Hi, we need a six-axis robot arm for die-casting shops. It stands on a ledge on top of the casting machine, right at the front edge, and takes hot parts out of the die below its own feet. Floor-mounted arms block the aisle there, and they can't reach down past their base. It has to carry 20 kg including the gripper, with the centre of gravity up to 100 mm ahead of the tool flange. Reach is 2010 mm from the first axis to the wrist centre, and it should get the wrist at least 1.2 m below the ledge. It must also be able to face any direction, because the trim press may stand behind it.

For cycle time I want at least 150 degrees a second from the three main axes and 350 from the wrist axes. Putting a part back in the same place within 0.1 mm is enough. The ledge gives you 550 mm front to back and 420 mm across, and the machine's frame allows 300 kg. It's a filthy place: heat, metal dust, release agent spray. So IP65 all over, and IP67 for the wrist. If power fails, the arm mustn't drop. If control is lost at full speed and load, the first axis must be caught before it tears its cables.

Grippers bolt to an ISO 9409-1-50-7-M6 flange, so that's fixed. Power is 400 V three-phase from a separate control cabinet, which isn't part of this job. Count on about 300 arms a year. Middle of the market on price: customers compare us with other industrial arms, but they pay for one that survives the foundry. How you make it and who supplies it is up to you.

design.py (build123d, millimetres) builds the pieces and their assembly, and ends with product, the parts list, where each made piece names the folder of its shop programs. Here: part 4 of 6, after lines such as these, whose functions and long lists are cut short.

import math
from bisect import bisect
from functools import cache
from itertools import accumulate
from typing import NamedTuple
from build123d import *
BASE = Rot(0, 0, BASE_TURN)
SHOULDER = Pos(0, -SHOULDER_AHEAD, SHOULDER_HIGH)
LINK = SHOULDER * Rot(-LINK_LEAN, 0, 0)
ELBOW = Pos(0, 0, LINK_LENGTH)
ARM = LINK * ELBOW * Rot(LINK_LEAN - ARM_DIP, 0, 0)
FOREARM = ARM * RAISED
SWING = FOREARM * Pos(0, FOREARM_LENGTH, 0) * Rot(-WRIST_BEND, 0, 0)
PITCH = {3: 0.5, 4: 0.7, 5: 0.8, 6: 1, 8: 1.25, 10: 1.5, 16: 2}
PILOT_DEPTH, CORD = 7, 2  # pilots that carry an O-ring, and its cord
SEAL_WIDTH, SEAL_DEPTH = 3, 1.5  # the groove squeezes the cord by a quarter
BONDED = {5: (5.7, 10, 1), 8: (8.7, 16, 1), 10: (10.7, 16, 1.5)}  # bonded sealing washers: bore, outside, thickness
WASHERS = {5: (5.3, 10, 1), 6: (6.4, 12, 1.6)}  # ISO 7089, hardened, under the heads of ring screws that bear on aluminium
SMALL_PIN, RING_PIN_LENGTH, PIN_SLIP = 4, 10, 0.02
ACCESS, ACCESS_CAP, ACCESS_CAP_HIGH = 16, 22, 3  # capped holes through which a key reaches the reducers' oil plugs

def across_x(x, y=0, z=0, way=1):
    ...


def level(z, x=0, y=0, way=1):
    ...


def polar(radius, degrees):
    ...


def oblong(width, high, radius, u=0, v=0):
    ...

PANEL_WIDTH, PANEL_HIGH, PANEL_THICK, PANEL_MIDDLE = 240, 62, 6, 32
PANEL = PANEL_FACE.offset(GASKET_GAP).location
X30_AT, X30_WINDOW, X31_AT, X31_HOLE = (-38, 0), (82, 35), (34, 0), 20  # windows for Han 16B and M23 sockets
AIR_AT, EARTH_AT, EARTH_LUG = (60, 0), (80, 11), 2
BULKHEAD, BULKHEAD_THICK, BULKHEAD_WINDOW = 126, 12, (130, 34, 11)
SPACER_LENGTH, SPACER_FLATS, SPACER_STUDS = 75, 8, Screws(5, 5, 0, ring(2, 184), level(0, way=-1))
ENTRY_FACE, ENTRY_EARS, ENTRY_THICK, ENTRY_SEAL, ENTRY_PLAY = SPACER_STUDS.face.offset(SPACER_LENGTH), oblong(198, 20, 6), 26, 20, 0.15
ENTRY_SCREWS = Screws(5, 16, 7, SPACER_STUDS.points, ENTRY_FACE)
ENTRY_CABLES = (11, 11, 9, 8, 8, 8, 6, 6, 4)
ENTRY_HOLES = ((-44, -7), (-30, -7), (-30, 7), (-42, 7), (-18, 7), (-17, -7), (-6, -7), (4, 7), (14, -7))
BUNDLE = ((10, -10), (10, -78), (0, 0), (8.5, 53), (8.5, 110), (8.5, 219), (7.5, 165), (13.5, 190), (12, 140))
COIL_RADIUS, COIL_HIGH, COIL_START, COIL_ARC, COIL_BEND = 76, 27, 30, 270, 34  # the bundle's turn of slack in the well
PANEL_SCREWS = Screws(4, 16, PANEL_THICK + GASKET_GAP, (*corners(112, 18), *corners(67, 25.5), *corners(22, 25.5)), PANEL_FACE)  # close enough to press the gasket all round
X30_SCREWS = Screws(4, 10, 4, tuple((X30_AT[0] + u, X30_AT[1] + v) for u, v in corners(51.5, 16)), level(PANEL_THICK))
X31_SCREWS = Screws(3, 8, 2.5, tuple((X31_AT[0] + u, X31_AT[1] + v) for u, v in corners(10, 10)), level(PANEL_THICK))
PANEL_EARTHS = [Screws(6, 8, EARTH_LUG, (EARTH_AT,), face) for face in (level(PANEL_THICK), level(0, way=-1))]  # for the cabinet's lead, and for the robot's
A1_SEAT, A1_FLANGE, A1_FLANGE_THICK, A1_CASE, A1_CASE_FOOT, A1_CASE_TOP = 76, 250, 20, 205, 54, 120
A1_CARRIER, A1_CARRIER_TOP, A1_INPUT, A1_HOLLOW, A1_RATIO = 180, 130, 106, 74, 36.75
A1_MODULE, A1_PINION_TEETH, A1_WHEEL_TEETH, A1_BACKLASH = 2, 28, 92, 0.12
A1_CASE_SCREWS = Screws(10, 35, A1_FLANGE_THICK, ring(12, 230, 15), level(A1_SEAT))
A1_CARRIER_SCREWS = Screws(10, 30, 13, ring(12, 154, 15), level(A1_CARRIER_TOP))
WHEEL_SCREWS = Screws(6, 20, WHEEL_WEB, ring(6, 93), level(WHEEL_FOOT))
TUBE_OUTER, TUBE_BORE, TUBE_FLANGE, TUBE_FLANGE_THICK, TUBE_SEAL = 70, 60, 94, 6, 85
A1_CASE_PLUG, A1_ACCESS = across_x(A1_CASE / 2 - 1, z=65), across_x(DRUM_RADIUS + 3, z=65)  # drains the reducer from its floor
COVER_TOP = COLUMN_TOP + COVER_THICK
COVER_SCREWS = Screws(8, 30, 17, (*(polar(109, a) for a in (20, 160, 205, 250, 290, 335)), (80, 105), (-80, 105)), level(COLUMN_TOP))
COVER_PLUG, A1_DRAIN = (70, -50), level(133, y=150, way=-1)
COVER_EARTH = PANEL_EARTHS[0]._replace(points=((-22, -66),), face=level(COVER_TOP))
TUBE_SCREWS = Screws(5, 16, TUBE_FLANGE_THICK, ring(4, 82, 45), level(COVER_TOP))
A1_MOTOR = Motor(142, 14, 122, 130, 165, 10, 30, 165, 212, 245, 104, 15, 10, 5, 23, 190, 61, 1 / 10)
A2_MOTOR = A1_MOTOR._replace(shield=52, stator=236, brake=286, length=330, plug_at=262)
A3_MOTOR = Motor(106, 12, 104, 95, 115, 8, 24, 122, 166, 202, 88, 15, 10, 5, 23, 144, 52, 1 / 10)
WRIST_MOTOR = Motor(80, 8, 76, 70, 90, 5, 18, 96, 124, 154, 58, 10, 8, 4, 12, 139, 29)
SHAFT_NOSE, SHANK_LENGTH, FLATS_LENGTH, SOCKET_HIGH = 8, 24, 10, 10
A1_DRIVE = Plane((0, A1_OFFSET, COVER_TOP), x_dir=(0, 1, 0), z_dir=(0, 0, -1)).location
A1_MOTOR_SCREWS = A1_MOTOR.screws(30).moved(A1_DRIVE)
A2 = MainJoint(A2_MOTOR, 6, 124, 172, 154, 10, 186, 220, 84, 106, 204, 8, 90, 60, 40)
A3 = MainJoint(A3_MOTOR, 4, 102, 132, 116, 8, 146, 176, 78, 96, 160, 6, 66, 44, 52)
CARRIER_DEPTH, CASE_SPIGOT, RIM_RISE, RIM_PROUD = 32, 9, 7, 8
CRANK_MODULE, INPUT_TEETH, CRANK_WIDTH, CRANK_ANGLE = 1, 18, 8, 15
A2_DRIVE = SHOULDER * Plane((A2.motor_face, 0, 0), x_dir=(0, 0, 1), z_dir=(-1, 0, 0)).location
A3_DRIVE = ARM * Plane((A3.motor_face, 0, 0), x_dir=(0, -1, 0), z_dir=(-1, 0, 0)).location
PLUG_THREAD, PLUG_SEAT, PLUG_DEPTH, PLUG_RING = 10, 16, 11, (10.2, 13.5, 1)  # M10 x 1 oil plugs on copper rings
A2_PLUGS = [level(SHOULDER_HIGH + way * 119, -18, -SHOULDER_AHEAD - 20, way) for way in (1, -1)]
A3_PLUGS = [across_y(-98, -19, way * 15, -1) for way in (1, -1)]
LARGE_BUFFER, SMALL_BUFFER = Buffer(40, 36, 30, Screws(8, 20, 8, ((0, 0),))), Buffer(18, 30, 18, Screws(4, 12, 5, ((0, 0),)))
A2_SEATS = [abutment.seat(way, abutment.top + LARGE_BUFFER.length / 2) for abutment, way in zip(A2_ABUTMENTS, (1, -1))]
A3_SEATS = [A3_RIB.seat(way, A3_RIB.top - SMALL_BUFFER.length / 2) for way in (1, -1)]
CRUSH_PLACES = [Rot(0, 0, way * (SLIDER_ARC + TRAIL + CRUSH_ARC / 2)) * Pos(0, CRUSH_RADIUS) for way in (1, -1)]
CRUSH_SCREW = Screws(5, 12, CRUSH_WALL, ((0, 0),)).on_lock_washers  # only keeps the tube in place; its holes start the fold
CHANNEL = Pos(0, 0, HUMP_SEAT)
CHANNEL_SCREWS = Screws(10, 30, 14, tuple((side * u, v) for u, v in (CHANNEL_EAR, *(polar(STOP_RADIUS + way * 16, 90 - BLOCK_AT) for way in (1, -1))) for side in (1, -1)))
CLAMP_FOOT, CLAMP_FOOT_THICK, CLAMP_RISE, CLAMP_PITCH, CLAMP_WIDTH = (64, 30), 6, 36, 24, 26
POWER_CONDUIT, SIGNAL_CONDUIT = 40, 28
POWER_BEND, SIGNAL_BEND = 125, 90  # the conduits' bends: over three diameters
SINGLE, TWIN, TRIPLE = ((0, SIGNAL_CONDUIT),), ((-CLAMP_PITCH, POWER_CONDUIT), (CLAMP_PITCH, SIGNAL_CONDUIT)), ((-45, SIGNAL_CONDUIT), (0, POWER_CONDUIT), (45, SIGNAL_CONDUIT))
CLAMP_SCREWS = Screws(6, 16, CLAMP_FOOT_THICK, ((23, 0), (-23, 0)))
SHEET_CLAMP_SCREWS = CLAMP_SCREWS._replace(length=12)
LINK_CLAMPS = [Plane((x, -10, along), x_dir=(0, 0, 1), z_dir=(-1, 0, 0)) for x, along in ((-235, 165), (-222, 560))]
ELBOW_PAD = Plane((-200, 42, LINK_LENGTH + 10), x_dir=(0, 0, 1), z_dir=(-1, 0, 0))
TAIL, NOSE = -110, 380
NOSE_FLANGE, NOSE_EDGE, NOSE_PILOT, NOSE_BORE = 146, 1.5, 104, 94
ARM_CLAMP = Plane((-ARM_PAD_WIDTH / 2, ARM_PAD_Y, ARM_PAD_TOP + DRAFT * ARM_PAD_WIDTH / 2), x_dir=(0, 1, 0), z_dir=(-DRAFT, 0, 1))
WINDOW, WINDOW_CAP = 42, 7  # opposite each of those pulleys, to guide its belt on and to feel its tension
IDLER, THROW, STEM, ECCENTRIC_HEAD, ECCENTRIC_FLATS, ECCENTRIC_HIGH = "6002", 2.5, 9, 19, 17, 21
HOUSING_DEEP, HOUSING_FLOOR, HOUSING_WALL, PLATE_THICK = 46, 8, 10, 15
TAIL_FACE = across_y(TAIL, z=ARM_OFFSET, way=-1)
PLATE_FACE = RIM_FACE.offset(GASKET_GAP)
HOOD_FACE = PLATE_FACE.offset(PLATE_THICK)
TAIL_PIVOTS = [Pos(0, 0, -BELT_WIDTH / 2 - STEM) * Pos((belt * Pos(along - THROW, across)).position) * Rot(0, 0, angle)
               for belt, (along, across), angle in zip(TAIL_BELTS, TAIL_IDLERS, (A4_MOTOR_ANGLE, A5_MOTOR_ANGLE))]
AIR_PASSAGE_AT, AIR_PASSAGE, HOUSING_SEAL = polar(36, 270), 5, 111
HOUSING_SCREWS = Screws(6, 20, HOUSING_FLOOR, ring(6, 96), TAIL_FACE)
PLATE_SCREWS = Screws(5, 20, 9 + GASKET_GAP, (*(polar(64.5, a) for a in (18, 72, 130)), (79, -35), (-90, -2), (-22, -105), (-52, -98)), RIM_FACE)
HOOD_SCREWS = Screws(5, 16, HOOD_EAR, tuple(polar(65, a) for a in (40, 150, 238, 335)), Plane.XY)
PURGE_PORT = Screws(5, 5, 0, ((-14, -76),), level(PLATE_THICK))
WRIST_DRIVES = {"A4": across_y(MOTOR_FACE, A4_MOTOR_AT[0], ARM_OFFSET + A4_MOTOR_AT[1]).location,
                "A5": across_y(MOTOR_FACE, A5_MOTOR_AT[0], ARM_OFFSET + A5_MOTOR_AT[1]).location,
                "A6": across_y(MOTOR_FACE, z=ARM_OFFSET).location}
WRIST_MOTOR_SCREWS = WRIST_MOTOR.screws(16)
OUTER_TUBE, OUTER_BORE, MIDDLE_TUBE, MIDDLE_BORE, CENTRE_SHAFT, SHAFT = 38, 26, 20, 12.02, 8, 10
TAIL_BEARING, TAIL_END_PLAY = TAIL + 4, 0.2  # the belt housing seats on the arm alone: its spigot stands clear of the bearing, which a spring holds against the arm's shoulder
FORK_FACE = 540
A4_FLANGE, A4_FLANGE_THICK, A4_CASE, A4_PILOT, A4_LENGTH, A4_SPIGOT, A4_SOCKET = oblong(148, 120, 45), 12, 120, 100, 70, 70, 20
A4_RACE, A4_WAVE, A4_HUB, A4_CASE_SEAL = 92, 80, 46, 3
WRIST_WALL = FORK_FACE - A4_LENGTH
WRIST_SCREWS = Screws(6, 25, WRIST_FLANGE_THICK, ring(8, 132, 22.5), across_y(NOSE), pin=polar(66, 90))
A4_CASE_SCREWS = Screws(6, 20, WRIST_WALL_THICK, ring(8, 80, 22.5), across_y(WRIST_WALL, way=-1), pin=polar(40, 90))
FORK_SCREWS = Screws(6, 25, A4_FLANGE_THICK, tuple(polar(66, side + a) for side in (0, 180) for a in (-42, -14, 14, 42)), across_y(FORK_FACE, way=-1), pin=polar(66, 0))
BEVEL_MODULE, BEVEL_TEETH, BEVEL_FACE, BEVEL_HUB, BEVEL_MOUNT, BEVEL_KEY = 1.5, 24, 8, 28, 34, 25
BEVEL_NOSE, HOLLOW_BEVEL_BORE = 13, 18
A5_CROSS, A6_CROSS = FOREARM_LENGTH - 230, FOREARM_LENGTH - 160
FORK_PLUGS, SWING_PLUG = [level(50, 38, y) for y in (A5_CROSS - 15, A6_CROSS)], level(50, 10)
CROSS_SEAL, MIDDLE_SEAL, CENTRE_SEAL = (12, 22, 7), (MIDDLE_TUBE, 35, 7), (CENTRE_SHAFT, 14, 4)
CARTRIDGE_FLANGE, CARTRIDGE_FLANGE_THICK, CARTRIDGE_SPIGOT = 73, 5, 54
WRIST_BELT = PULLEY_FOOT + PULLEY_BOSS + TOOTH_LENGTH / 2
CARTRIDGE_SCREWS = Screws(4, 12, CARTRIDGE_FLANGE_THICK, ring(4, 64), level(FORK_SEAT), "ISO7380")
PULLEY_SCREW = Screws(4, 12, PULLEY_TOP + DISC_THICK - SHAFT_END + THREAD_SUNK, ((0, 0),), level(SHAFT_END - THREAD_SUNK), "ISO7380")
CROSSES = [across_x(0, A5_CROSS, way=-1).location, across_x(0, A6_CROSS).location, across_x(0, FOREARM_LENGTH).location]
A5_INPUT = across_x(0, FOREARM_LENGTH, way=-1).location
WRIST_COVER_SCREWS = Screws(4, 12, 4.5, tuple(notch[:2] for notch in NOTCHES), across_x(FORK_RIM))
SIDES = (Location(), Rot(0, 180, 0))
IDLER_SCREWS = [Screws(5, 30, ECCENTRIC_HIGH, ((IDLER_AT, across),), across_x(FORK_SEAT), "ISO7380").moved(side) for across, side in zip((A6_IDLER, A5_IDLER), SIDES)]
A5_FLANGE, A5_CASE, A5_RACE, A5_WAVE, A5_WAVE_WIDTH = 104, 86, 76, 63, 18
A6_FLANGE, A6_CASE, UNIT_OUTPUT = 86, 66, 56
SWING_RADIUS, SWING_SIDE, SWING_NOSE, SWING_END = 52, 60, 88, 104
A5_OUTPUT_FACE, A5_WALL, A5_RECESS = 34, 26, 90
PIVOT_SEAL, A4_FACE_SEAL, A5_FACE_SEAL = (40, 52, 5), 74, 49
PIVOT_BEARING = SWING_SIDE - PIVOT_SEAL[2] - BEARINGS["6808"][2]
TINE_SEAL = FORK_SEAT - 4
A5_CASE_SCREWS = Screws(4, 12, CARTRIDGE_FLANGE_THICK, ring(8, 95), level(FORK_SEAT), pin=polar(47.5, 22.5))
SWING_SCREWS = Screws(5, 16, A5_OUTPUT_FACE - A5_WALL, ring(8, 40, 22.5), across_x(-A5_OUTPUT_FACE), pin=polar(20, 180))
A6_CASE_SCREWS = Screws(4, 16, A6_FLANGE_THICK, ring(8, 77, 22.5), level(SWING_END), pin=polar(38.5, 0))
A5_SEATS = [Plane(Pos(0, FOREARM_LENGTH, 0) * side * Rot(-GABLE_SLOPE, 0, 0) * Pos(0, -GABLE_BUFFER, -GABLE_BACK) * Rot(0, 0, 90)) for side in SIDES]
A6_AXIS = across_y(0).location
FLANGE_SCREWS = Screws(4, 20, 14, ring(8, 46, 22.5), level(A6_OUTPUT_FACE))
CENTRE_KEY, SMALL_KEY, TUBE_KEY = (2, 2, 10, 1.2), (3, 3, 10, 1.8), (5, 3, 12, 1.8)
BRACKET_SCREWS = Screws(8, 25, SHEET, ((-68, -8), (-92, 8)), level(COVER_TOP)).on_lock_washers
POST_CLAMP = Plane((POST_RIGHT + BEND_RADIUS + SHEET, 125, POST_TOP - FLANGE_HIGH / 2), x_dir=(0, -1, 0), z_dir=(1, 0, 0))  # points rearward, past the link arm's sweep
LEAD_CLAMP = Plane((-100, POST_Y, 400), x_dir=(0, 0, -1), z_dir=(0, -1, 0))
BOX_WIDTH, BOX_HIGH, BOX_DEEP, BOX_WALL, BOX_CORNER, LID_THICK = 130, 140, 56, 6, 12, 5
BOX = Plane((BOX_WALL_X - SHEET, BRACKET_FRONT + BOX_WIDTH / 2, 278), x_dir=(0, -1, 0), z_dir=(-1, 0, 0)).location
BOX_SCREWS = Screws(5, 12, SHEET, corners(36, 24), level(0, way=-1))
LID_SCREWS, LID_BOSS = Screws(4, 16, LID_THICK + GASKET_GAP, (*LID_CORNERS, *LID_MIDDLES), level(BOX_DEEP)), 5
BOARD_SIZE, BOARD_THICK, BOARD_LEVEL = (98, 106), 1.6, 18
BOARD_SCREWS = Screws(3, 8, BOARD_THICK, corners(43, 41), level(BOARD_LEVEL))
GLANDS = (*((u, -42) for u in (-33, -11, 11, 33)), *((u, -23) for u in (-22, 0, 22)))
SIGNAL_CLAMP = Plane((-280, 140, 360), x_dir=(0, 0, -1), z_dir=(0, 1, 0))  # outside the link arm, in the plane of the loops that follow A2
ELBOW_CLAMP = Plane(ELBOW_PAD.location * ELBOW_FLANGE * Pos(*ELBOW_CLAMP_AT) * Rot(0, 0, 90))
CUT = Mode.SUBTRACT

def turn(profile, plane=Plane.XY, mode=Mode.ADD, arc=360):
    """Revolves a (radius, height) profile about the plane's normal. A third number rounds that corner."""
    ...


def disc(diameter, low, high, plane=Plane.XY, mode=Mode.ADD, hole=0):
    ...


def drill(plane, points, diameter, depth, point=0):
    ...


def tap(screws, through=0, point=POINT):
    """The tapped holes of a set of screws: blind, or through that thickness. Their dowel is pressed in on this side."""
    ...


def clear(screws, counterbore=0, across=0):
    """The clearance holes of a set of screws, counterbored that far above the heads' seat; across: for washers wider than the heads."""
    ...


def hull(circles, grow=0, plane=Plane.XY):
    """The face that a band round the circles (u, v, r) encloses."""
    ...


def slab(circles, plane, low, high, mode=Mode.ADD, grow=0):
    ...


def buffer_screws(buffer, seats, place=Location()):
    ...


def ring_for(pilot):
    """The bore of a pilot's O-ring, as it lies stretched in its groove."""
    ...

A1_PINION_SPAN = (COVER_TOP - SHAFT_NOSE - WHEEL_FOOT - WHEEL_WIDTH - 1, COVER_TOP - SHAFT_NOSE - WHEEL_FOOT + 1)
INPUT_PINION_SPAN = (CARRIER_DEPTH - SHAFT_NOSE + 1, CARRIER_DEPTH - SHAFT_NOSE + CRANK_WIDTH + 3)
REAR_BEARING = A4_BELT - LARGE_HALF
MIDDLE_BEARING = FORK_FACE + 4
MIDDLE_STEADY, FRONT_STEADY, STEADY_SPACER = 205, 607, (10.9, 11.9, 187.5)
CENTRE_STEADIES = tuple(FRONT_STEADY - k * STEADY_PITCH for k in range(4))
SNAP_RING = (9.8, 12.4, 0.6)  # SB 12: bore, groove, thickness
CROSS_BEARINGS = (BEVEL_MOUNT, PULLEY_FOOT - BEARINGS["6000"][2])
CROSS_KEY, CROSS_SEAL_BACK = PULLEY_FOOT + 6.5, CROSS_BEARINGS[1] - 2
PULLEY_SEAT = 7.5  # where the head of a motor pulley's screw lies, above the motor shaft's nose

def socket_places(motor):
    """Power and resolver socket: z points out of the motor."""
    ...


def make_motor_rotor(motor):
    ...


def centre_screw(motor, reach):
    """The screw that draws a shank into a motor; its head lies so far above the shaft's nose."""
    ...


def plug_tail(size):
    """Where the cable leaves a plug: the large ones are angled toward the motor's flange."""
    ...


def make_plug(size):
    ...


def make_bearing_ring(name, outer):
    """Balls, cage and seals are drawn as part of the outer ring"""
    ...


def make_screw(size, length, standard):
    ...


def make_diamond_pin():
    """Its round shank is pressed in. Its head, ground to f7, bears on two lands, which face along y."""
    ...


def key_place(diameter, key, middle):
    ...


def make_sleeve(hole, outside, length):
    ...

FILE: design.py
@cache
def make_snap_ring():
    hole, groove, thick = SNAP_RING
    with BuildPart() as clip:
        turn([(hole / 2, 0), (groove / 2, 0), (groove / 2, thick), (hole / 2, thick)], arc=315)
    return clip.part


@cache
def make_spacer():
    with BuildPart() as spacer:
        with BuildSketch():
            RegularPolygon(SPACER_FLATS / 2, 6, major_radius=False)
        extrude(amount=SPACER_LENGTH)
        disc(SPACER_STUDS.size, -SPACER_STUDS.length, 0)
        tap(ENTRY_SCREWS._replace(points=((0, 0),), face=level(SPACER_LENGTH)))
    return spacer.part


@cache
def make_o_ring(ring_bore):
    with BuildPart() as seal:
        Torus((ring_bore + CORD) / 2, CORD / 2)
    return seal.part


def make_laid_ring(circles, grow=0):
    """A round O-ring, as it lies in a groove of that outline."""
    way = hull(circles, grow).outer_wire()
    with BuildPart() as seal:
        sweep(Face(Wire.make_circle(CORD / 2, Plane(way @ 0, z_dir=way % 0))), way)
    return seal.part


@cache
def make_lip_seal(shaft, outside, width):
    """Its lip and its open side, which face the oil, are toward z."""
    r, rim, k = shaft / 2, outside / 2 + 0.1, min((outside - shaft) / 10, 1)
    with BuildPart() as seal:
        turn([(r + 0.8 * k, 0), (rim, 0), (rim, width), (rim - 1.5 * k, width), (rim - 1.5 * k, 1.5 * k), (r + 2 * k, 1.5 * k), (r + 1.6 * k, width - k), (r + 0.4 * k, width - k), (r - 0.2, width - 2.2 * k)])
    return seal.part


@cache
def make_oil_plug():
    with BuildPart() as plug:
        turn([(0, -8), (PLUG_THREAD / 2, -8), (PLUG_THREAD / 2, 0), (7, 0), (7, 3), (0, 3)])
        with BuildSketch(level(3)):
            RegularPolygon(2.5, 6, major_radius=False)
        extrude(amount=-5, mode=CUT)
    return plug.part


@cache
def make_access_cap():
    r, head = ACCESS / 2 + 0.1, ACCESS_CAP / 2
    with BuildPart() as cap:
        turn([(r - 1.5, -6), (r - 0.6, -6), (r, -5), (r, 0), (head, 0), (head, ACCESS_CAP_HIGH, 2), (0, ACCESS_CAP_HIGH), (0, 0), (r - 1.5, 0)])
    return cap.part


@cache
def make_window_cap():
    rim = WINDOW / 2 + 0.4
    with BuildPart() as cap:
        turn([(0, 0), (rim, 0), (rim, WINDOW_CAP - 1), (rim - 1, WINDOW_CAP), (rim - 2, WINDOW_CAP), (rim - 2, 2), (0, 2)])
    return cap.part


def make_buffer(buffer):
    with BuildPart() as block:
        slab(oblong(buffer.width, buffer.length, 3), Plane.XY, 0, buffer.high)
        clear(buffer.screw, buffer.high)
    return block.part


def make_entry_frame():
    """Its halves and the rubber inserts that grip and seal each lead are drawn as one"""
    window = oblong(*BULKHEAD_WINDOW)
    with BuildPart() as frame:
        slab(window, ENTRY_FACE, 0, ENTRY_THICK, grow=-ENTRY_PLAY)
        slab(window, ENTRY_FACE, ENTRY_SEAL - SEAL_WIDTH / 2, ENTRY_SEAL + SEAL_WIDTH / 2, CUT)
        slab(window, ENTRY_FACE, 0, ENTRY_THICK, grow=-SEAL_DEPTH)
        slab(ENTRY_EARS, ENTRY_FACE, 0, ENTRY_SCREWS.grip)
        for spot, diameter in zip(ENTRY_HOLES, ENTRY_CABLES):
            drill(level(-SPACER_LENGTH), [spot], diameter, ENTRY_THICK)
        clear(ENTRY_SCREWS)
    return frame.part


@cache
def make_conduit_clamp(held):
    """Holds conduits along x. Its halves, which part to let them in, are drawn as one"""
    with BuildPart() as clamp:
        slab(oblong(*CLAMP_FOOT, 6), Plane.XY, 0, CLAMP_FOOT_THICK)
        slab((*((y, CLAMP_RISE, d / 2 + 6) for y, d in held), (-10, 7, 4), (10, 7, 4)), across_x(0), -CLAMP_WIDTH / 2, CLAMP_WIDTH / 2)
        for y, d in held:
            disc(d + 0.5, -CLAMP_WIDTH, CLAMP_WIDTH, across_x(0, y, CLAMP_RISE), CUT)
        clear(CLAMP_SCREWS)
    return clamp.part


@cache
def make_grommet():
    """Lines either mouth of the cable tube."""
    r, top = TUBE_BORE / 2, TUBE_FLANGE_THICK
    with BuildPart() as grommet:
        turn([(r - 4, -top), (r + 0.2, -top), (r + 0.2, top), (r + 4.5, top), (r + 4.5, top + 3, 1.5), (r - 4, top + 3, 3)])
    return grommet.part


@cache
def make_gland():
    with BuildPart() as gland:
        turn([(0, -8), (6, -8), (6, 5.5), (8.3, 5.5), (8.3, 16), (6, 22), (0, 22)])
        with BuildSketch():
            RegularPolygon(7.5, 6, major_radius=False)
        extrude(amount=3.5)
        disc(6.5, -8, 22, mode=CUT)
    return gland.part


def make_motor_connector():
    """Han 16B bulkhead housing with its insert, in the connector plate's coordinates."""
    top = level(PANEL_THICK)
    with BuildPart() as socket:
        slab(oblong(113, 43, 4, *X30_AT), top, 0, X30_SCREWS.grip)
        slab(oblong(93, 43, 5, *X30_AT), top, 0, 29)
        slab(oblong(85, 35, 3, *X30_AT), top, 20, 29, CUT)
        slab(oblong(X30_WINDOW[0] - 4, X30_WINDOW[1] - 4, 3, *X30_AT), top, -PANEL_THICK - 8, 26)
        clear(X30_SCREWS)
    return socket.part


def make_data_connector():
    top = level(PANEL_THICK, *X31_AT)
    with BuildPart() as socket:
        slab(oblong(26, 26, 3), top, 0, X31_SCREWS.grip)
        turn([(0, -PANEL_THICK - 6), (X31_HOLE / 2 - 0.3, -PANEL_THICK - 6), (X31_HOLE / 2 - 0.3, 0), (10.5, 0), (10.5, 8), (11.5, 8), (11.5, 22), (9, 22), (9, 12), (0, 12)], top)
        clear(X31_SCREWS)
    return socket.part


def make_purge_fitting():
    with BuildPart() as fitting:
        turn([(1, -5), (2.5, -5), (2.5, 0), (5.5, 0), (5.5, 16), (3, 16), (3, 6), (1, 6)])
    return fitting.part


def make_purge_regulator():
    with BuildPart() as regulator:
        turn([(2, -PANEL_THICK - 10), (3, -PANEL_THICK - 10), (3, -8), (PLUG_THREAD / 2, -8), (PLUG_THREAD / 2, 0), (12, 0), (12, 28), (9, 30), (9, 42), (2, 42)])
    return regulator.part


# ================================================================ where everything stands
A2_FACE, A3_FACE = SHOULDER * A2.face.location, ARM * A3.face.location
A2_CASE, A3_CASE = LINK * A2.face.location, LINK * ELBOW * A3.face.location
SHAFTS = FOREARM * A6_AXIS
TOOL_AXIS = SWING * A6_AXIS
CARTRIDGES = [FOREARM * cross for cross in CROSSES]
CROSS_SHAFTS = [*CARTRIDGES[:2], SWING * across_x(0).location]
A5_UNIT = FOREARM * A5_INPUT
PULLEY_AXES = [*CROSS_SHAFTS, A5_UNIT]
HOLLOW_BEVEL = SHAFTS * Pos(0, 0, A5_CROSS) * Rot(180, 0, 0)
BEVELS, CENTRE_BEVEL = [*CROSS_SHAFTS, TOOL_AXIS], SHAFTS * Pos(0, 0, A6_CROSS)
ON_NOSE = Pos(0, 0, SHAFT_NOSE)
# Each motor: its sizes, its place, its ratings and its grams
MOTORS = {"A1": (A1_MOTOR, A1_DRIVE, "2.8 kW 11 N m", 12500), "A2": (A2_MOTOR, A2_DRIVE, "3.5 kW 12 N m", 16500), "A3": (A3_MOTOR, A3_DRIVE, "1.6 kW 5 N m", 7500),
          **{axis: (WRIST_MOTOR, ARM * place, "0.75 kW 1.6 N m", 3100) for axis, place in WRIST_DRIVES.items()}}
INPUT_PINIONS = [face * Rot(0, 0, CRANK_ANGLE) * Rot(180, 0, 0) for face in (A2_FACE, A3_FACE)]
A1_PINION = A1_DRIVE * Rot(0, 0, 180 / A1_PINION_TEETH)
ROTORS = {"A1": A1_PINION, "A2": INPUT_PINIONS[0], "A3": INPUT_PINIONS[1], "A4": MOTORS["A4"][1], "A5": MOTORS["A5"][1], "A6": MOTORS["A6"][1]}
CLAMPS = [POST_CLAMP.location, *(LINK * plane.location for plane in LINK_CLAMPS), ARM * ARM_CLAMP.location, LINK * ELBOW_CLAMP.location, SIGNAL_CLAMP.location, LEAD_CLAMP.location]
CLAMP_RINGS = [TWIN] * 5 + [TRIPLE, SINGLE]
ELBOW_BRACKET, SLIDER = LINK * ELBOW_PAD.location, BASE * CHANNEL
LARGE_BUFFERS = buffer_screws(LARGE_BUFFER, A2_SEATS, SHOULDER)
SMALL_BUFFERS = [screw for seats, place in ((A3_SEATS, LINK * ELBOW), (A5_SEATS, FOREARM)) for screw in buffer_screws(SMALL_BUFFER, seats, place)]
GROMMETS = [Pos(0, 0, COVER_TOP), level(A1_CASE_FOOT + TUBE_FLANGE_THICK, way=-1).location]
# The oil plugs, by the part that they close
OIL_PORTS = {"column": [Pos(*COVER_PLUG, COVER_TOP), *(plane.location for plane in (A1_DRAIN, *A2_PLUGS))], "arm": [ARM * plane.location for plane in A3_PLUGS],
             "A1": [BASE * A1_CASE_PLUG.location], "A2": [LINK * plane.location for plane in A2.case_plugs], "A3": [LINK * ELBOW * plane.location for plane in A3.case_plugs],
             "fork": [FOREARM * plane.location for plane in FORK_PLUGS], "swing": [SWING * SWING_PLUG.location]}
ALL_PORTS = [(owner, place) for owner, places in OIL_PORTS.items() for place in places]
ACCESS_CAPS = [BASE * A1_ACCESS.location, *(SHOULDER * plane.location for plane in A2.access_holes), *(ARM * plane.location for plane in A3.access_holes)]
HOUSING = ARM * TAIL_FACE.location
STUD_AXES = [HOUSING * pivot * Pos(0, 0, -pivot.position.Z) * Rot(180, 0, 0) for pivot in TAIL_PIVOTS]  # on the belt housing's outer face
ECCENTRICS = [*(HOUSING * pivot * Pos(THROW, 0) for pivot in TAIL_PIVOTS), *(FOREARM * group.spots()[0] * Pos(THROW, 0) for group in IDLER_SCREWS)]
WRIST_BELTS = [place * Pos(0, 0, WRIST_BELT) for place in CARTRIDGES[:2]]
SMALL_KEYS = [place * key_place(SHAFT, SMALL_KEY, at) for at in (CROSS_KEY, BEVEL_KEY) for place in CROSS_SHAFTS]
CENTRE_KEYS = [place * key_place(hole, CENTRE_KEY, BEVEL_KEY) for place, hole in ((CENTRE_BEVEL, CENTRE_SHAFT), (HOLLOW_BEVEL, HOLLOW_BEVEL_BORE))]

# The screws of the joints' rings and of the stop's channel are grade 12.9; those whose heads bear on aluminium lie on washers and are tightened as 10.9.
# All screws are set with thread locker, which also seals the threads through the fork's tines and the connector plate; so are the hub screw and the locknut in the tail.
SCREWS = {
    "Panel screw": [PANEL_SCREWS.moved(BASE)],
    "Motor connector screw": [X30_SCREWS.moved(BASE * PANEL)],
    "Data connector screw": [X31_SCREWS.moved(BASE * PANEL)],
    "Earth screw": [*(group.moved(BASE * PANEL) for group in PANEL_EARTHS), COVER_EARTH],
    "A1 case screw": [A1_CASE_SCREWS.moved(BASE)],
    "A1 carrier screw": [A1_CARRIER_SCREWS],
    "Wheel screw": [WHEEL_SCREWS],
    "Gear cover screw": [COVER_SCREWS],
    "Tube screw": [TUBE_SCREWS],
    "Large motor screw": [A1_MOTOR_SCREWS, A2.motor_screws.moved(SHOULDER)],
    "Pinion screw": [centre_screw(A1_MOTOR, span[1]).moved(ROTORS[axis]) for axis, span in (("A1", A1_PINION_SPAN), ("A2", INPUT_PINION_SPAN), ("A3", INPUT_PINION_SPAN))],
    "A2 case screw": [A2.case_screws.moved(LINK)],
    "A2 carrier screw": [A2.carrier_screws.moved(SHOULDER)],
    "A3 case screw": [A3.case_screws.moved(LINK * ELBOW)],
    "A3 carrier screw": [A3.carrier_screws.moved(ARM)],
    "A3 motor screw": [A3.motor_screws.moved(ARM)],
    "Channel screw": [CHANNEL_SCREWS.moved(SLIDER)],
    "Crush tube screw": [CRUSH_SCREW.moved(SLIDER * place) for place in CRUSH_PLACES],
    "Entry frame screw": [ENTRY_SCREWS.moved(BASE * PANEL)],
    "Buffer screw": LARGE_BUFFERS,
    "Small buffer screw": SMALL_BUFFERS,
    "Clamp screw": [CLAMP_SCREWS.moved(place) for place in (*CLAMPS[1:4], ELBOW_BRACKET)],
    "Short clamp screw": [SHEET_CLAMP_SCREWS.moved(place) for place in (CLAMPS[0], *CLAMPS[4:])],
    "Bracket screw": [BRACKET_SCREWS],
    "Box screw": [BOX_SCREWS.moved(BOX)],
    "Board screw": [BOARD_SCREWS.moved(BOX)],
    "Lid screw": [LID_SCREWS.moved(BOX)],
    "Belt housing screw": [HOUSING_SCREWS.moved(ARM)],
    "Motor plate screw": [PLATE_SCREWS.moved(ARM)],
    "Wrist motor screw": [WRIST_MOTOR_SCREWS.moved(ARM * place) for place in WRIST_DRIVES.values()],
    "Motor pulley screw": [centre_screw(WRIST_MOTOR, PULLEY_SEAT).moved(ROTORS[axis]) for axis in ("A4", "A5")],
    "Hood screw": [HOOD_SCREWS.moved(ARM * HOOD_FACE.location)],
    "Wrist screw": [WRIST_SCREWS.on_washers.moved(FOREARM)],
    "A4 case screw": [A4_CASE_SCREWS.on_washers.moved(FOREARM)],
    "Fork screw": [FORK_SCREWS.moved(FOREARM)],
    "Cartridge screw": [CARTRIDGE_SCREWS.moved(place) for place in CARTRIDGES],
    "A5 case screw": [A5_CASE_SCREWS.moved(A5_UNIT)],
    "Swing screw": [SWING_SCREWS.on_washers.moved(SWING)],
    "A6 case screw": [A6_CASE_SCREWS.moved(TOOL_AXIS)],
    "Flange screw": [FLANGE_SCREWS.moved(TOOL_AXIS)],
    "Pulley screw": [PULLEY_SCREW.moved(place) for place in PULLEY_AXES],
    "Eccentric screw": [group.moved(FOREARM) for group in IDLER_SCREWS],
    "Wrist cover screw": [WRIST_COVER_SCREWS.moved(FOREARM * side) for side in SIDES],
}
BEARING_PLACES = {
    "6000": [place * Pos(0, 0, z) for place in CROSS_SHAFTS for z in CROSS_BEARINGS],
    "6002": [place * Pos(0, 0, STEM) for place in ECCENTRICS],
    "626": [CENTRE_BEVEL * Pos(0, 0, BEVEL_MOUNT)],
    "6004": [SHAFTS * Pos(0, 0, at) for at in (MIDDLE_BEARING, REAR_BEARING)],
    "6907": [SHAFTS * Pos(0, 0, TAIL_BEARING)],
    "6808": [CARTRIDGES[2] * Pos(0, 0, PIVOT_BEARING)],
    "6704": [SHAFTS * Pos(0, 0, MIDDLE_STEADY)],
    "MR128": [SHAFTS * Pos(0, 0, at) for at in CENTRE_STEADIES],
}
PINNED = ("Wrist screw", "A4 case screw", "Fork screw", "A5 case screw", "Swing screw", "A6 case screw")  # the rings that have a diamond pin
# Radial shaft seals: shaft, outside, width. The main seals are made for their reducers.
SEALS = {"A1 main seal": (A1_CARRIER, A1_CARRIER + 14, 8), "A2 main seal": (A2.carrier, A2.carrier + 10, 7), "A3 main seal": (A3.carrier, A3.carrier + 10, 7), "Tube seal": (TUBE_OUTER, TUBE_SEAL, 8),
         "Pivot seal": PIVOT_SEAL, "Cross shaft seal": CROSS_SEAL, "A5 shaft seal": MIDDLE_SEAL, "A6 shaft seal": CENTRE_SEAL}
WRIST_SEALS = ("Pivot seal", "Cross shaft seal", "A5 shaft seal", "A6 shaft seal")
MAIN_SEAL = level(-CARRIER_DEPTH - PILOT_DEPTH - 3, way=-1).location
ON_PILOT, ON_CARRIER, SUNK = Pos(0, 0, PILOT_DEPTH / 2), Pos(0, 0, -CARRIER_DEPTH - PILOT_DEPTH / 2), SEAL_DEPTH - CORD / 2
# Each kind of O-ring: its bore and its places
O_RINGS = {
    "A1 carrier O-ring": (ring_for(A1_CARRIER), [Pos(0, 0, A1_CARRIER_TOP - PILOT_DEPTH / 2)]),
    "A2 carrier O-ring": (ring_for(A2.carrier), [A2_FACE * ON_CARRIER]),
    "A3 carrier O-ring": (ring_for(A3.carrier), [A3_FACE * ON_CARRIER]),
    "Large motor O-ring": (ring_for(A1_MOTOR.pilot), [A1_DRIVE * ON_PILOT, A2_DRIVE * ON_PILOT]),
    "A3 motor O-ring": (ring_for(A3_MOTOR.pilot), [A3_DRIVE * ON_PILOT]),
    "Wrist motor O-ring": (ring_for(WRIST_MOTOR.pilot), [ARM * place * ON_PILOT for place in WRIST_DRIVES.values()]),
    "Tube O-ring": (ring_for(TUBE_OUTER), [Pos(0, 0, COVER_TOP - PILOT_DEPTH)]),
    "Belt housing O-ring": (HOUSING_SEAL, [HOUSING * Pos(0, 0, SUNK)]),
    "Nose O-ring": (ring_for(NOSE_PILOT), [SHAFTS * Pos(0, 0, NOSE - PILOT_DEPTH / 2)]),
    "A4 case O-ring": (ring_for(A4_PILOT), [SHAFTS * Pos(0, 0, WRIST_WALL + A4_CASE_SEAL)]),
    "A4 output O-ring": (A4_FACE_SEAL, [SHAFTS * Pos(0, 0, FORK_FACE - SUNK)]),
    "Cartridge O-ring": (ring_for(CARTRIDGE_SPIGOT), [place * Pos(0, 0, TINE_SEAL) for place in CARTRIDGES]),
    "A5 case O-ring": (ring_for(A5_CASE), [A5_UNIT * Pos(0, 0, TINE_SEAL)]),
    "A6 case O-ring": (ring_for(A6_CASE), [TOOL_AXIS * Pos(0, 0, SWING_END - PILOT_DEPTH)]),
    "A5 output O-ring": (A5_FACE_SEAL, [A5_UNIT * Pos(0, 0, A5_OUTPUT_FACE + SUNK)]),
}
FACE_RINGS = ("Belt housing O-ring", "A4 output O-ring", "A5 output O-ring")  # the others are drawn as stretched onto their pilots
MAIN_AXES, WRIST_AXES = ("A1", "A2", "A3"), ("A4", "A5", "A6")
BOARD_SOCKETS = [(u, 20 if v < -30 else 35) for u, v in GLANDS]  # under the glands: A1, A2, data, A3, then A4 to A6


def screws(name):
    return [spot * make_screw(group.size, group.length, group.standard) for group in SCREWS[name] for spot in group.spots(group.grip)]


def o_rings(name):
    ring_bore, places = O_RINGS[name]
    return [place * make_o_ring(ring_bore) for place in places]


def carrier_washers(joint, place):
    holes = joint.carrier_holes.moved(place)
    return [spot * make_sleeve(*BONDED[holes.size]) for spot in holes.spots(holes.grip)]


def washers(*names, sizes=WASHERS):
    """Under the heads of those screws."""
    return [spot * make_sleeve(*sizes[group.size]) for name in names for group in SCREWS[name] for spot in group.spots(group.grip - sizes[group.size][2])]


def ring_pins():
    """Each stands with its lands along its ring."""
    return [group.face.location * Pos(*group.pin, -RING_PIN_LENGTH / 2) * Rot(0, 0, math.degrees(math.atan2(*group.pin[::-1]))) * make_diamond_pin() for name in PINNED for group in SCREWS[name]]


def buffers(buffer, groups):
    block = make_buffer(buffer)
    return [group.face.location * block for group in groups]


def bearings(name, outer):
    return [place * make_bearing_ring(name, outer) for place in BEARING_PLACES[name]]


def motor_parts(make, *axes):
    return [(ROTORS[axis] if make is make_motor_rotor else MOTORS[axis][1]) * make(MOTORS[axis][0]) for axis in axes]


def plugs(*axes):
    return [MOTORS[axis][1] * socket * make_plug(MOTORS[axis][0].plug) for axis in axes for socket in socket_places(MOTORS[axis][0])]


# ================================================================ harness
def point(place, x=0, y=0, z=0):
    return (place * Pos(x, y, z)).position


def heading(place, x=0, y=0, z=1):
    return [round(c, 6) for c in point(place, x, y, z) - point(place)]


def stop(body_name, place, at=(0, 0, 0), way=None):
    """A point of a cable's way, with the direction that it must have there, if any."""
    return body_name, point(place, *at), way and Vector(heading(place, *way))


def run(body_name, place, *points):
    return [stop(body_name, place, at) for at in points]


def directed(way):
    """Gives the free points of a way their directions, from their neighbours."""
    spots = [spot for _, spot, _ in way]
    legs = [(b - a).normalized() for a, b in zip(spots, spots[1:])]
    return [(name, spot, (given or before + after).normalized()) for (name, spot, given), before, after in zip(way, legs[:1] + legs, legs + legs[-1:])]


def strand(way, radius, angle, side=Vector(1, 0, 0)):
    """One cable's way inside a conduit or bundle; its angle counts from that side."""
    out = []
    for name, spot, along in directed(way):
        side = (side - along * side.dot(along)).normalized()
        u, v = polar(radius, angle)
        out.append((name, spot + side * u + along.cross(side) * v, along))
    return out


def bow(start, toward, radius, angle):
    """The points of a bend that leaves start, a point of a way, toward that side."""
    (name, spot, along), steps = start, math.ceil(angle / 35)
    side = (toward - along * toward.dot(along)).normalized()
    return [(name, spot + (along * sine + side * (1 - cosine)) * radius, along * cosine + side * sine) for cosine, sine in (polar(1, angle * k / steps) for k in range(1, steps + 1))]


def conduit(start, *spans):
    """A way of straights and round bends. Each span has the bends' radius; a corner so far straight ahead; free corners; a corner so far before the next clamp; and that clamp's points."""
    way = [start]
    for radius, ahead, free, before, clamp in spans:
        (name, spot, along), (last, end, onward) = way[-1], clamp[0]
        bends = [(name, spot + along.normalized() * ahead)] * bool(ahead) + [item[:2] for item in free] + [(last, end - onward * before)] * bool(before)
        spots = [spot, *(corner for _, corner in bends), end]
        for (owner, corner), previous, following in zip(bends, spots, spots[2:]):
            first, second = (corner - previous).normalized(), (following - corner).normalized()
            angle = first.get_angle(second)
            begin = owner, corner - first * radius * math.tan(math.radians(angle / 2)), first
            for item in (begin, *bow(begin, second, radius, angle)):
                way += [item] * (min((item[1] - other).length for other in (way[-1][1], end)) > 20)
        way += clamp
    return way


def cable(diameter, finish, *ways):
    through = directed([item for way in ways for item in way])
    return {"d": diameter, "finish": finish, "through": [[name, [round(c, 1) for c in spot], [round(c, 3) for c in along]] for name, spot, along in through]}


def harness():
    world, panel = Location(), BASE * PANEL

    def clamped(body_name, index, ring_index, way=1):
        return [stop(body_name, CLAMPS[index], (x * way, CLAMP_RINGS[index][ring_index][0], CLAMP_RISE), (way, 0, 0)) for x in (-16, 16)]

    # From the entry frame the bundle makes a turn of slack in the well and rises through the cable tube. Nothing grips it before the clamps on the post, whose strain
    # reliefs keep the twist of A1 off plugs and lug: it spreads over 1040 to 1360 mm, under 180 degrees a metre, and the leads are torsion cables.
    axis_1, up = Vector(0, 0, COIL_HIGH), Vector(0, 0, 1)
    bundle = [stop("base", BASE * Rot(0, 0, COIL_START), (COIL_RADIUS, 0, COIL_HIGH), (0, -1, 0))]
    for radius, angle in ((COIL_RADIUS, COIL_ARC), (COIL_BEND, 135)):
        bundle += bow(bundle[-1], axis_1 - bundle[-1][1], radius, angle)
    bundle += [*bow(bundle[-1], up, COIL_BEND, 90), stop("column", world, (0, 0, COVER_TOP + 10), (0, 0, 1))]

    def from_panel(index, u, v, depth):
        """From a connector through its hole in the entry frame, and with the bundle to the top of the cable tube."""
        frame = [stop("base", panel, (*ENTRY_HOLES[index], -SPACER_LENGTH - z), (0, 0, -1)) for z in (0, ENTRY_THICK)]
        return [stop("base", panel, (u, v, -depth), (0, 0, -1)), *frame, *strand(bundle, *BUNDLE[index], bundle[0][1] - axis_1)]

    def to_plug(body_name, axis, index):
        motor, place = MOTORS[axis][:2]
        return [stop(body_name, place * socket_places(motor)[index] * plug_tail(motor.plug).location, (0, 0, z), (0, 0, -1)) for z in (12, 0)]

    def from_board(index):
        (u, v), (x, y) = GLANDS[index], BOARD_SOCKETS[index]
        return [stop("column", BOX, (x, y, BOARD_LEVEL + BOARD_THICK + 5), (0, 1, 0.9 if v < -30 else 0.1)), *(stop("column", BOX, (u, BOX_HIGH / 2 + rise, -v), (0, 1, 0)) for rise in (-12, 26))]

    def backward(way):
        return [(name, spot, along and -along) for name, spot, along in way[::-1]]

    # The conduits cross the link arm's plane behind its farthest lean. The loops that follow A2, 850 and 780 mm long, hang outside it from the signal clamp, and those over the elbow,
    # 1100 and 1170 mm long, between the bright clamp and the clamp on the arm; each is longer than the way between its clamps where they lie farthest apart.
    # Only the bends before the bright clamp, which never flex, are tighter: two diameters.
    power = conduit(stop("column", world, (0, -20, 300), (0, 0, 1)), (POWER_BEND, 240, [], 0, clamped("column", 0, 0, -1)),
                    (POWER_BEND, 75, run("column", world, (-142, 301, 525)), 101, clamped("column", 5, 1)),
                    (POWER_BEND, 120, [*run("column", world, (-280, 50, 110)), *run("link", LINK, (-274, 130, -25))], 110, clamped("link", 1, 0)), (POWER_BEND, 0, [], 0, clamped("link", 2, 0)),
                    (2 * POWER_CONDUIT, 50, run("link", LINK, (-406, -123, 844)), 36, clamped("link", 4, 0, -1)),
                    (POWER_BEND, 92, run("arm", ARM, (-160, 370, 30), (-127, 510, 112), (-37, 460, 274)), 120, clamped("arm", 3, 0, -1)), (POWER_BEND, 0, [], 0, [stop("arm", ARM, (8, -50, 254), (0, -1, 0))]))
    riser = conduit(stop("column", world, (0, 17, 300), (0, 0, 1)), (SIGNAL_BEND, 192, [], 0, clamped("column", 0, 1, -1)),
                    (SIGNAL_BEND, 142, run("column", world, (-192, 198, 469)), 38, clamped("column", 5, 0)))
    first, *rest = clamped("column", 5, 2)
    signal = conduit(first, (SIGNAL_BEND, 0, [], 0, rest), (SIGNAL_BEND, 110, [*run("column", world, (-325, 50, 115)), *run("link", LINK, (-316, 160, 5))], 105, clamped("link", 1, 1)),
                     (SIGNAL_BEND, 0, [], 0, clamped("link", 2, 1)), (2 * SIGNAL_CONDUIT, 140, run("link", LINK, (-322, -72, 800)), 80, clamped("link", 4, 1, -1)),
                     (SIGNAL_BEND, 74, run("arm", ARM, (-176, 376, -10), (-154, 536, 95), (-100, 494, 256)), 120, clamped("arm", 3, 1, -1)), (SIGNAL_BEND, 0, [], 0, [stop("arm", ARM, (-34, -60, 253), (0.1, -1, 0))]))
    # The third conduit brings the leads of the column's own motors and the earth wire over the post's top and down again.
    drop = conduit(stop("column", world, (30, -45, 300), (80, -21, 220)), (SIGNAL_BEND, 235, [], 104, clamped("column", 6, 0)), (SIGNAL_BEND, 0, [], 0, [stop("column", world, (-100, -2, 300), (0, 0, -1))]))
    # From the conduits' ends down the right of the hood to each motor of the arm: power, then resolver
    fans = {"A3": ([(40, -92, 246), (84, -66, 196), (66, -30, 126)], [(0, -96, 282), (62, -74, 262), (88, -20, 200), (66, 12, 116)]),
            "A4": ([(30, -160, 248), (82, -270, 180), (84, -354, 80), (78, -356, -8), (74, -334, -42)], [(4, -170, 240), (70, -272, 176), (70, -352, 84), (58, -356, -8), (54, -334, -42)]),
            "A5": ([(24, -160, 258), (76, -284, 194), (56, -362, 96), (0, -350, 14), (-58, -322, -10)], [(-4, -170, 250), (62, -286, 192), (46, -368, 100), (-10, -362, 4), (-78, -326, -16)]),
            "A6": ([(16, -160, 244), (70, -262, 160), (66, -326, 100), (36, -334, 50)], [(-8, -170, 238), (60, -258, 186), (64, -336, 112), (20, -338, 50)])}
    inner_earth = PANEL_EARTHS[1].spots(EARTH_LUG + 6)[0].position
    on_arm = (("A3", 3), ("A4", 4), ("A5", 5), ("A6", 6))
    power_sheath, signal_sheath, black = "black rubber", "#232426 rubber", "black plastic"
    return [
        cable(POWER_CONDUIT, black, power), *(cable(SIGNAL_CONDUIT, black, way) for way in (riser, signal, drop)),
        cable(ENTRY_CABLES[0], power_sheath, from_panel(0, -56, -8, 8), strand(drop, 5.6, 0), run("column", world, (-72, -36, 246), (-10, -60, 244), (62, -40, 236), (98, 30, 236), (96, 92, 272)), to_plug("column", "A1", 1)),
        cable(ENTRY_CABLES[1], power_sheath, from_panel(1, -40, -8, 8), strand(drop, 5.6, 180), run("column", world, (-78, -50, 240), (-14, -96, 232), (66, -124, 232), (112, -228, 224)), to_plug("column", "A2", 0)),
        *(cable(ENTRY_CABLES[k + 2], power_sheath, from_panel(k + 2, *pins, 8), strand(power, 9, 90 * k), run("arm", ARM, *fans[axis][0]), to_plug("arm", axis, 0))
          for k, ((axis, _), pins) in enumerate(zip(on_arm, ((-40, 8), (-56, 8), (-24, 8), (-24, -8))))),
        cable(6, signal_sheath, from_panel(6, *X31_AT, 6), riser, run("column", world, (-237, 148, 305), (-244, 116, 336), (-244, 78, 396), (-222, 50, 412)), backward(from_board(2))),
        cable(6, signal_sheath, from_board(0), run("column", world, (-180, 76, 418), (-135, 92, 408), (-92, 176, 330), (-40, 216, 272), (50, 212, 245), (90, 160, 262)), to_plug("column", "A1", 0)),
        cable(6, signal_sheath, from_board(1), run("column", world, (-168, 46, 406), (-134, 18, 382), (-124, -22, 334), (-76, -68, 298), (20, -116, 268), (92, -210, 204)), to_plug("column", "A2", 1)),
        *(cable(6, signal_sheath, from_board(gland), run("column", world, (-215 - 6 * k, 70 + 8 * k, 408), (-296, 138 + 6 * k, 432)), strand(signal, 6, 90 * k), run("arm", ARM, *fans[axis][1]), to_plug("arm", axis, 1))
          for k, (axis, gland) in enumerate(on_arm)),
        cable(6, "#30343a plastic", from_panel(7, *AIR_AT, 10), power,
              run("arm", ARM, (10, -170, 266), (54, -296, 196), (36, -366, 100), (-14, -330, 62)), [stop("arm", ARM * PLATE_FACE.location, (*PURGE_PORT.points[0], PLATE_THICK + z), (0, 0, -1)) for z in (50, 16)]),
        cable(4, "#8aa020 plastic", from_panel(8, inner_earth.X, inner_earth.Y, -inner_earth.Z), strand(drop, 8, 90), run("column", world, (-84, -26, 262), (-40, -58, 252)), [stop("column", COVER_EARTH.spots(EARTH_LUG + 6)[0], way=(0, 0, -1))]),
    ]


# ================================================================ the product's lists
def copy(name, *numbers):
    return [f"{name}-{k}" for k in numbers or (1,)]


def each(*names):
    return [f"{name}-1" for name in names]


def fixings(name, *groups):
    """The copies of a kind of screw: all, or those of the given sets."""
    owners = [index for index, group in enumerate(SCREWS[name]) for _ in group.points]
    return [f"{name}-{k + 1}" for k, owner in enumerate(owners) if not groups or owner in groups]


def motor_copies(axis):
    """Shield, stator, brake, resolver, rotor, O-ring and the two plugs."""
    k = int(axis[1])
    name, number = (f"{axis} motor", 1) if k < 4 else ("Wrist motor", k - 3)
    seal = f"Large motor O-ring-{k}" if k < 3 else f"{name} O-ring-{number}"
    pair = copy("Motor plug", 2 * k - 1, 2 * k) if k < 4 else copy("Small motor plug", 2 * number - 1, 2 * number)
    return [*(f"{name} {part}-{number}" for part in ("shield", "stator", "brake", "resolver")), "A6 motor rotor-1" if axis == "A6" else f"{name} rotor-{number}", seal, *pair]


def motor_fixed(axis):
    return [name for name in motor_copies(axis) if "rotor" not in name]


def rotor(axis):
    return motor_copies(axis)[4]


def oil_plugs(*owners):
    return [f"{name}-{k + 1}" for k, (owner, _) in enumerate(ALL_PORTS) if owner in owners for name in ("Copper ring", "Oil plug")]


def rings(name, number=1):
    return [f"Bearing {name} inner-{number}", f"Bearing {name} outer-{number}"]


def threads(group, depth=None):
    return [{"male": False, "d": group.size, "pitch": PITCH[group.size], "from": list(a.position), "to": list(b.position)} for a, b in zip(group.spots(), group.spots(-(depth or group.thread_depth)))]


def thread(male, size, pitch, start, end):
    return {"male": male, "d": size, "pitch": pitch, "from": list(start), "to": list(end)}


def port_threads(planes, place):
    return [thread(False, PLUG_THREAD, 1, *(point(place.inverse() * plane.location, z=z) for z in (0, -PLUG_DEPTH))) for plane in planes]


def made(folder, material, finish):
    return {"folder": folder, "material": material, "finish": finish}


def bought(name, finish, grams=None, material="steel", **more):
    return {"bought": name, "finish": finish, "material": material, **({"grams": round(grams, 1)} if grams else {}), **more}


def motor_pieces(name, axis, cap_finish="#17181a paint"):
    motor, _, rating, grams = MOTORS[axis]
    unit = f"AC servomotor 400 V {rating} with 24 V brake, resolver and PTC thermal protector"
    sockets = {"threads": [thread(True, motor.plug, 1, point(place, z=2), point(place, z=SOCKET_HIGH)) for place in socket_places(motor)]}
    on_brake = motor.plug_at < motor.brake
    return {f"{name} shield": bought(unit, "aluminium" if axis == "A2" else "#17181a paint", 0.1 * grams, "aluminium"),
            f"{name} stator": bought(unit, "#17181a paint", 0.47 * grams),
            f"{name} brake": bought(unit, "#17181a paint", 0.16 * grams, **(sockets if on_brake else {})),
            f"{name} resolver": bought(unit, cap_finish, 0.05 * grams, "aluminium", **({} if on_brake else sockets)),
            f"{name} rotor": bought(unit, "steel", 0.22 * grams, threads=threads(centre_screw(motor, 0), 18)),
            **({"A6 motor rotor": bought(unit, "steel", 0.22 * grams)} if motor is WRIST_MOTOR else {})}


def main_reducer_pieces(axis, joint, unit, grams):
    return {f"{axis} reducer case": bought(unit, "steel", 0.36 * grams, threads=port_threads(joint.case_plugs, joint.face.location)), f"{axis} reducer crank": bought(unit, "steel", 0.03 * grams),
            f"{axis} reducer carrier": bought(unit, "steel", 0.55 * grams, threads=threads(joint.carrier_screws.within(joint.face.location)))}
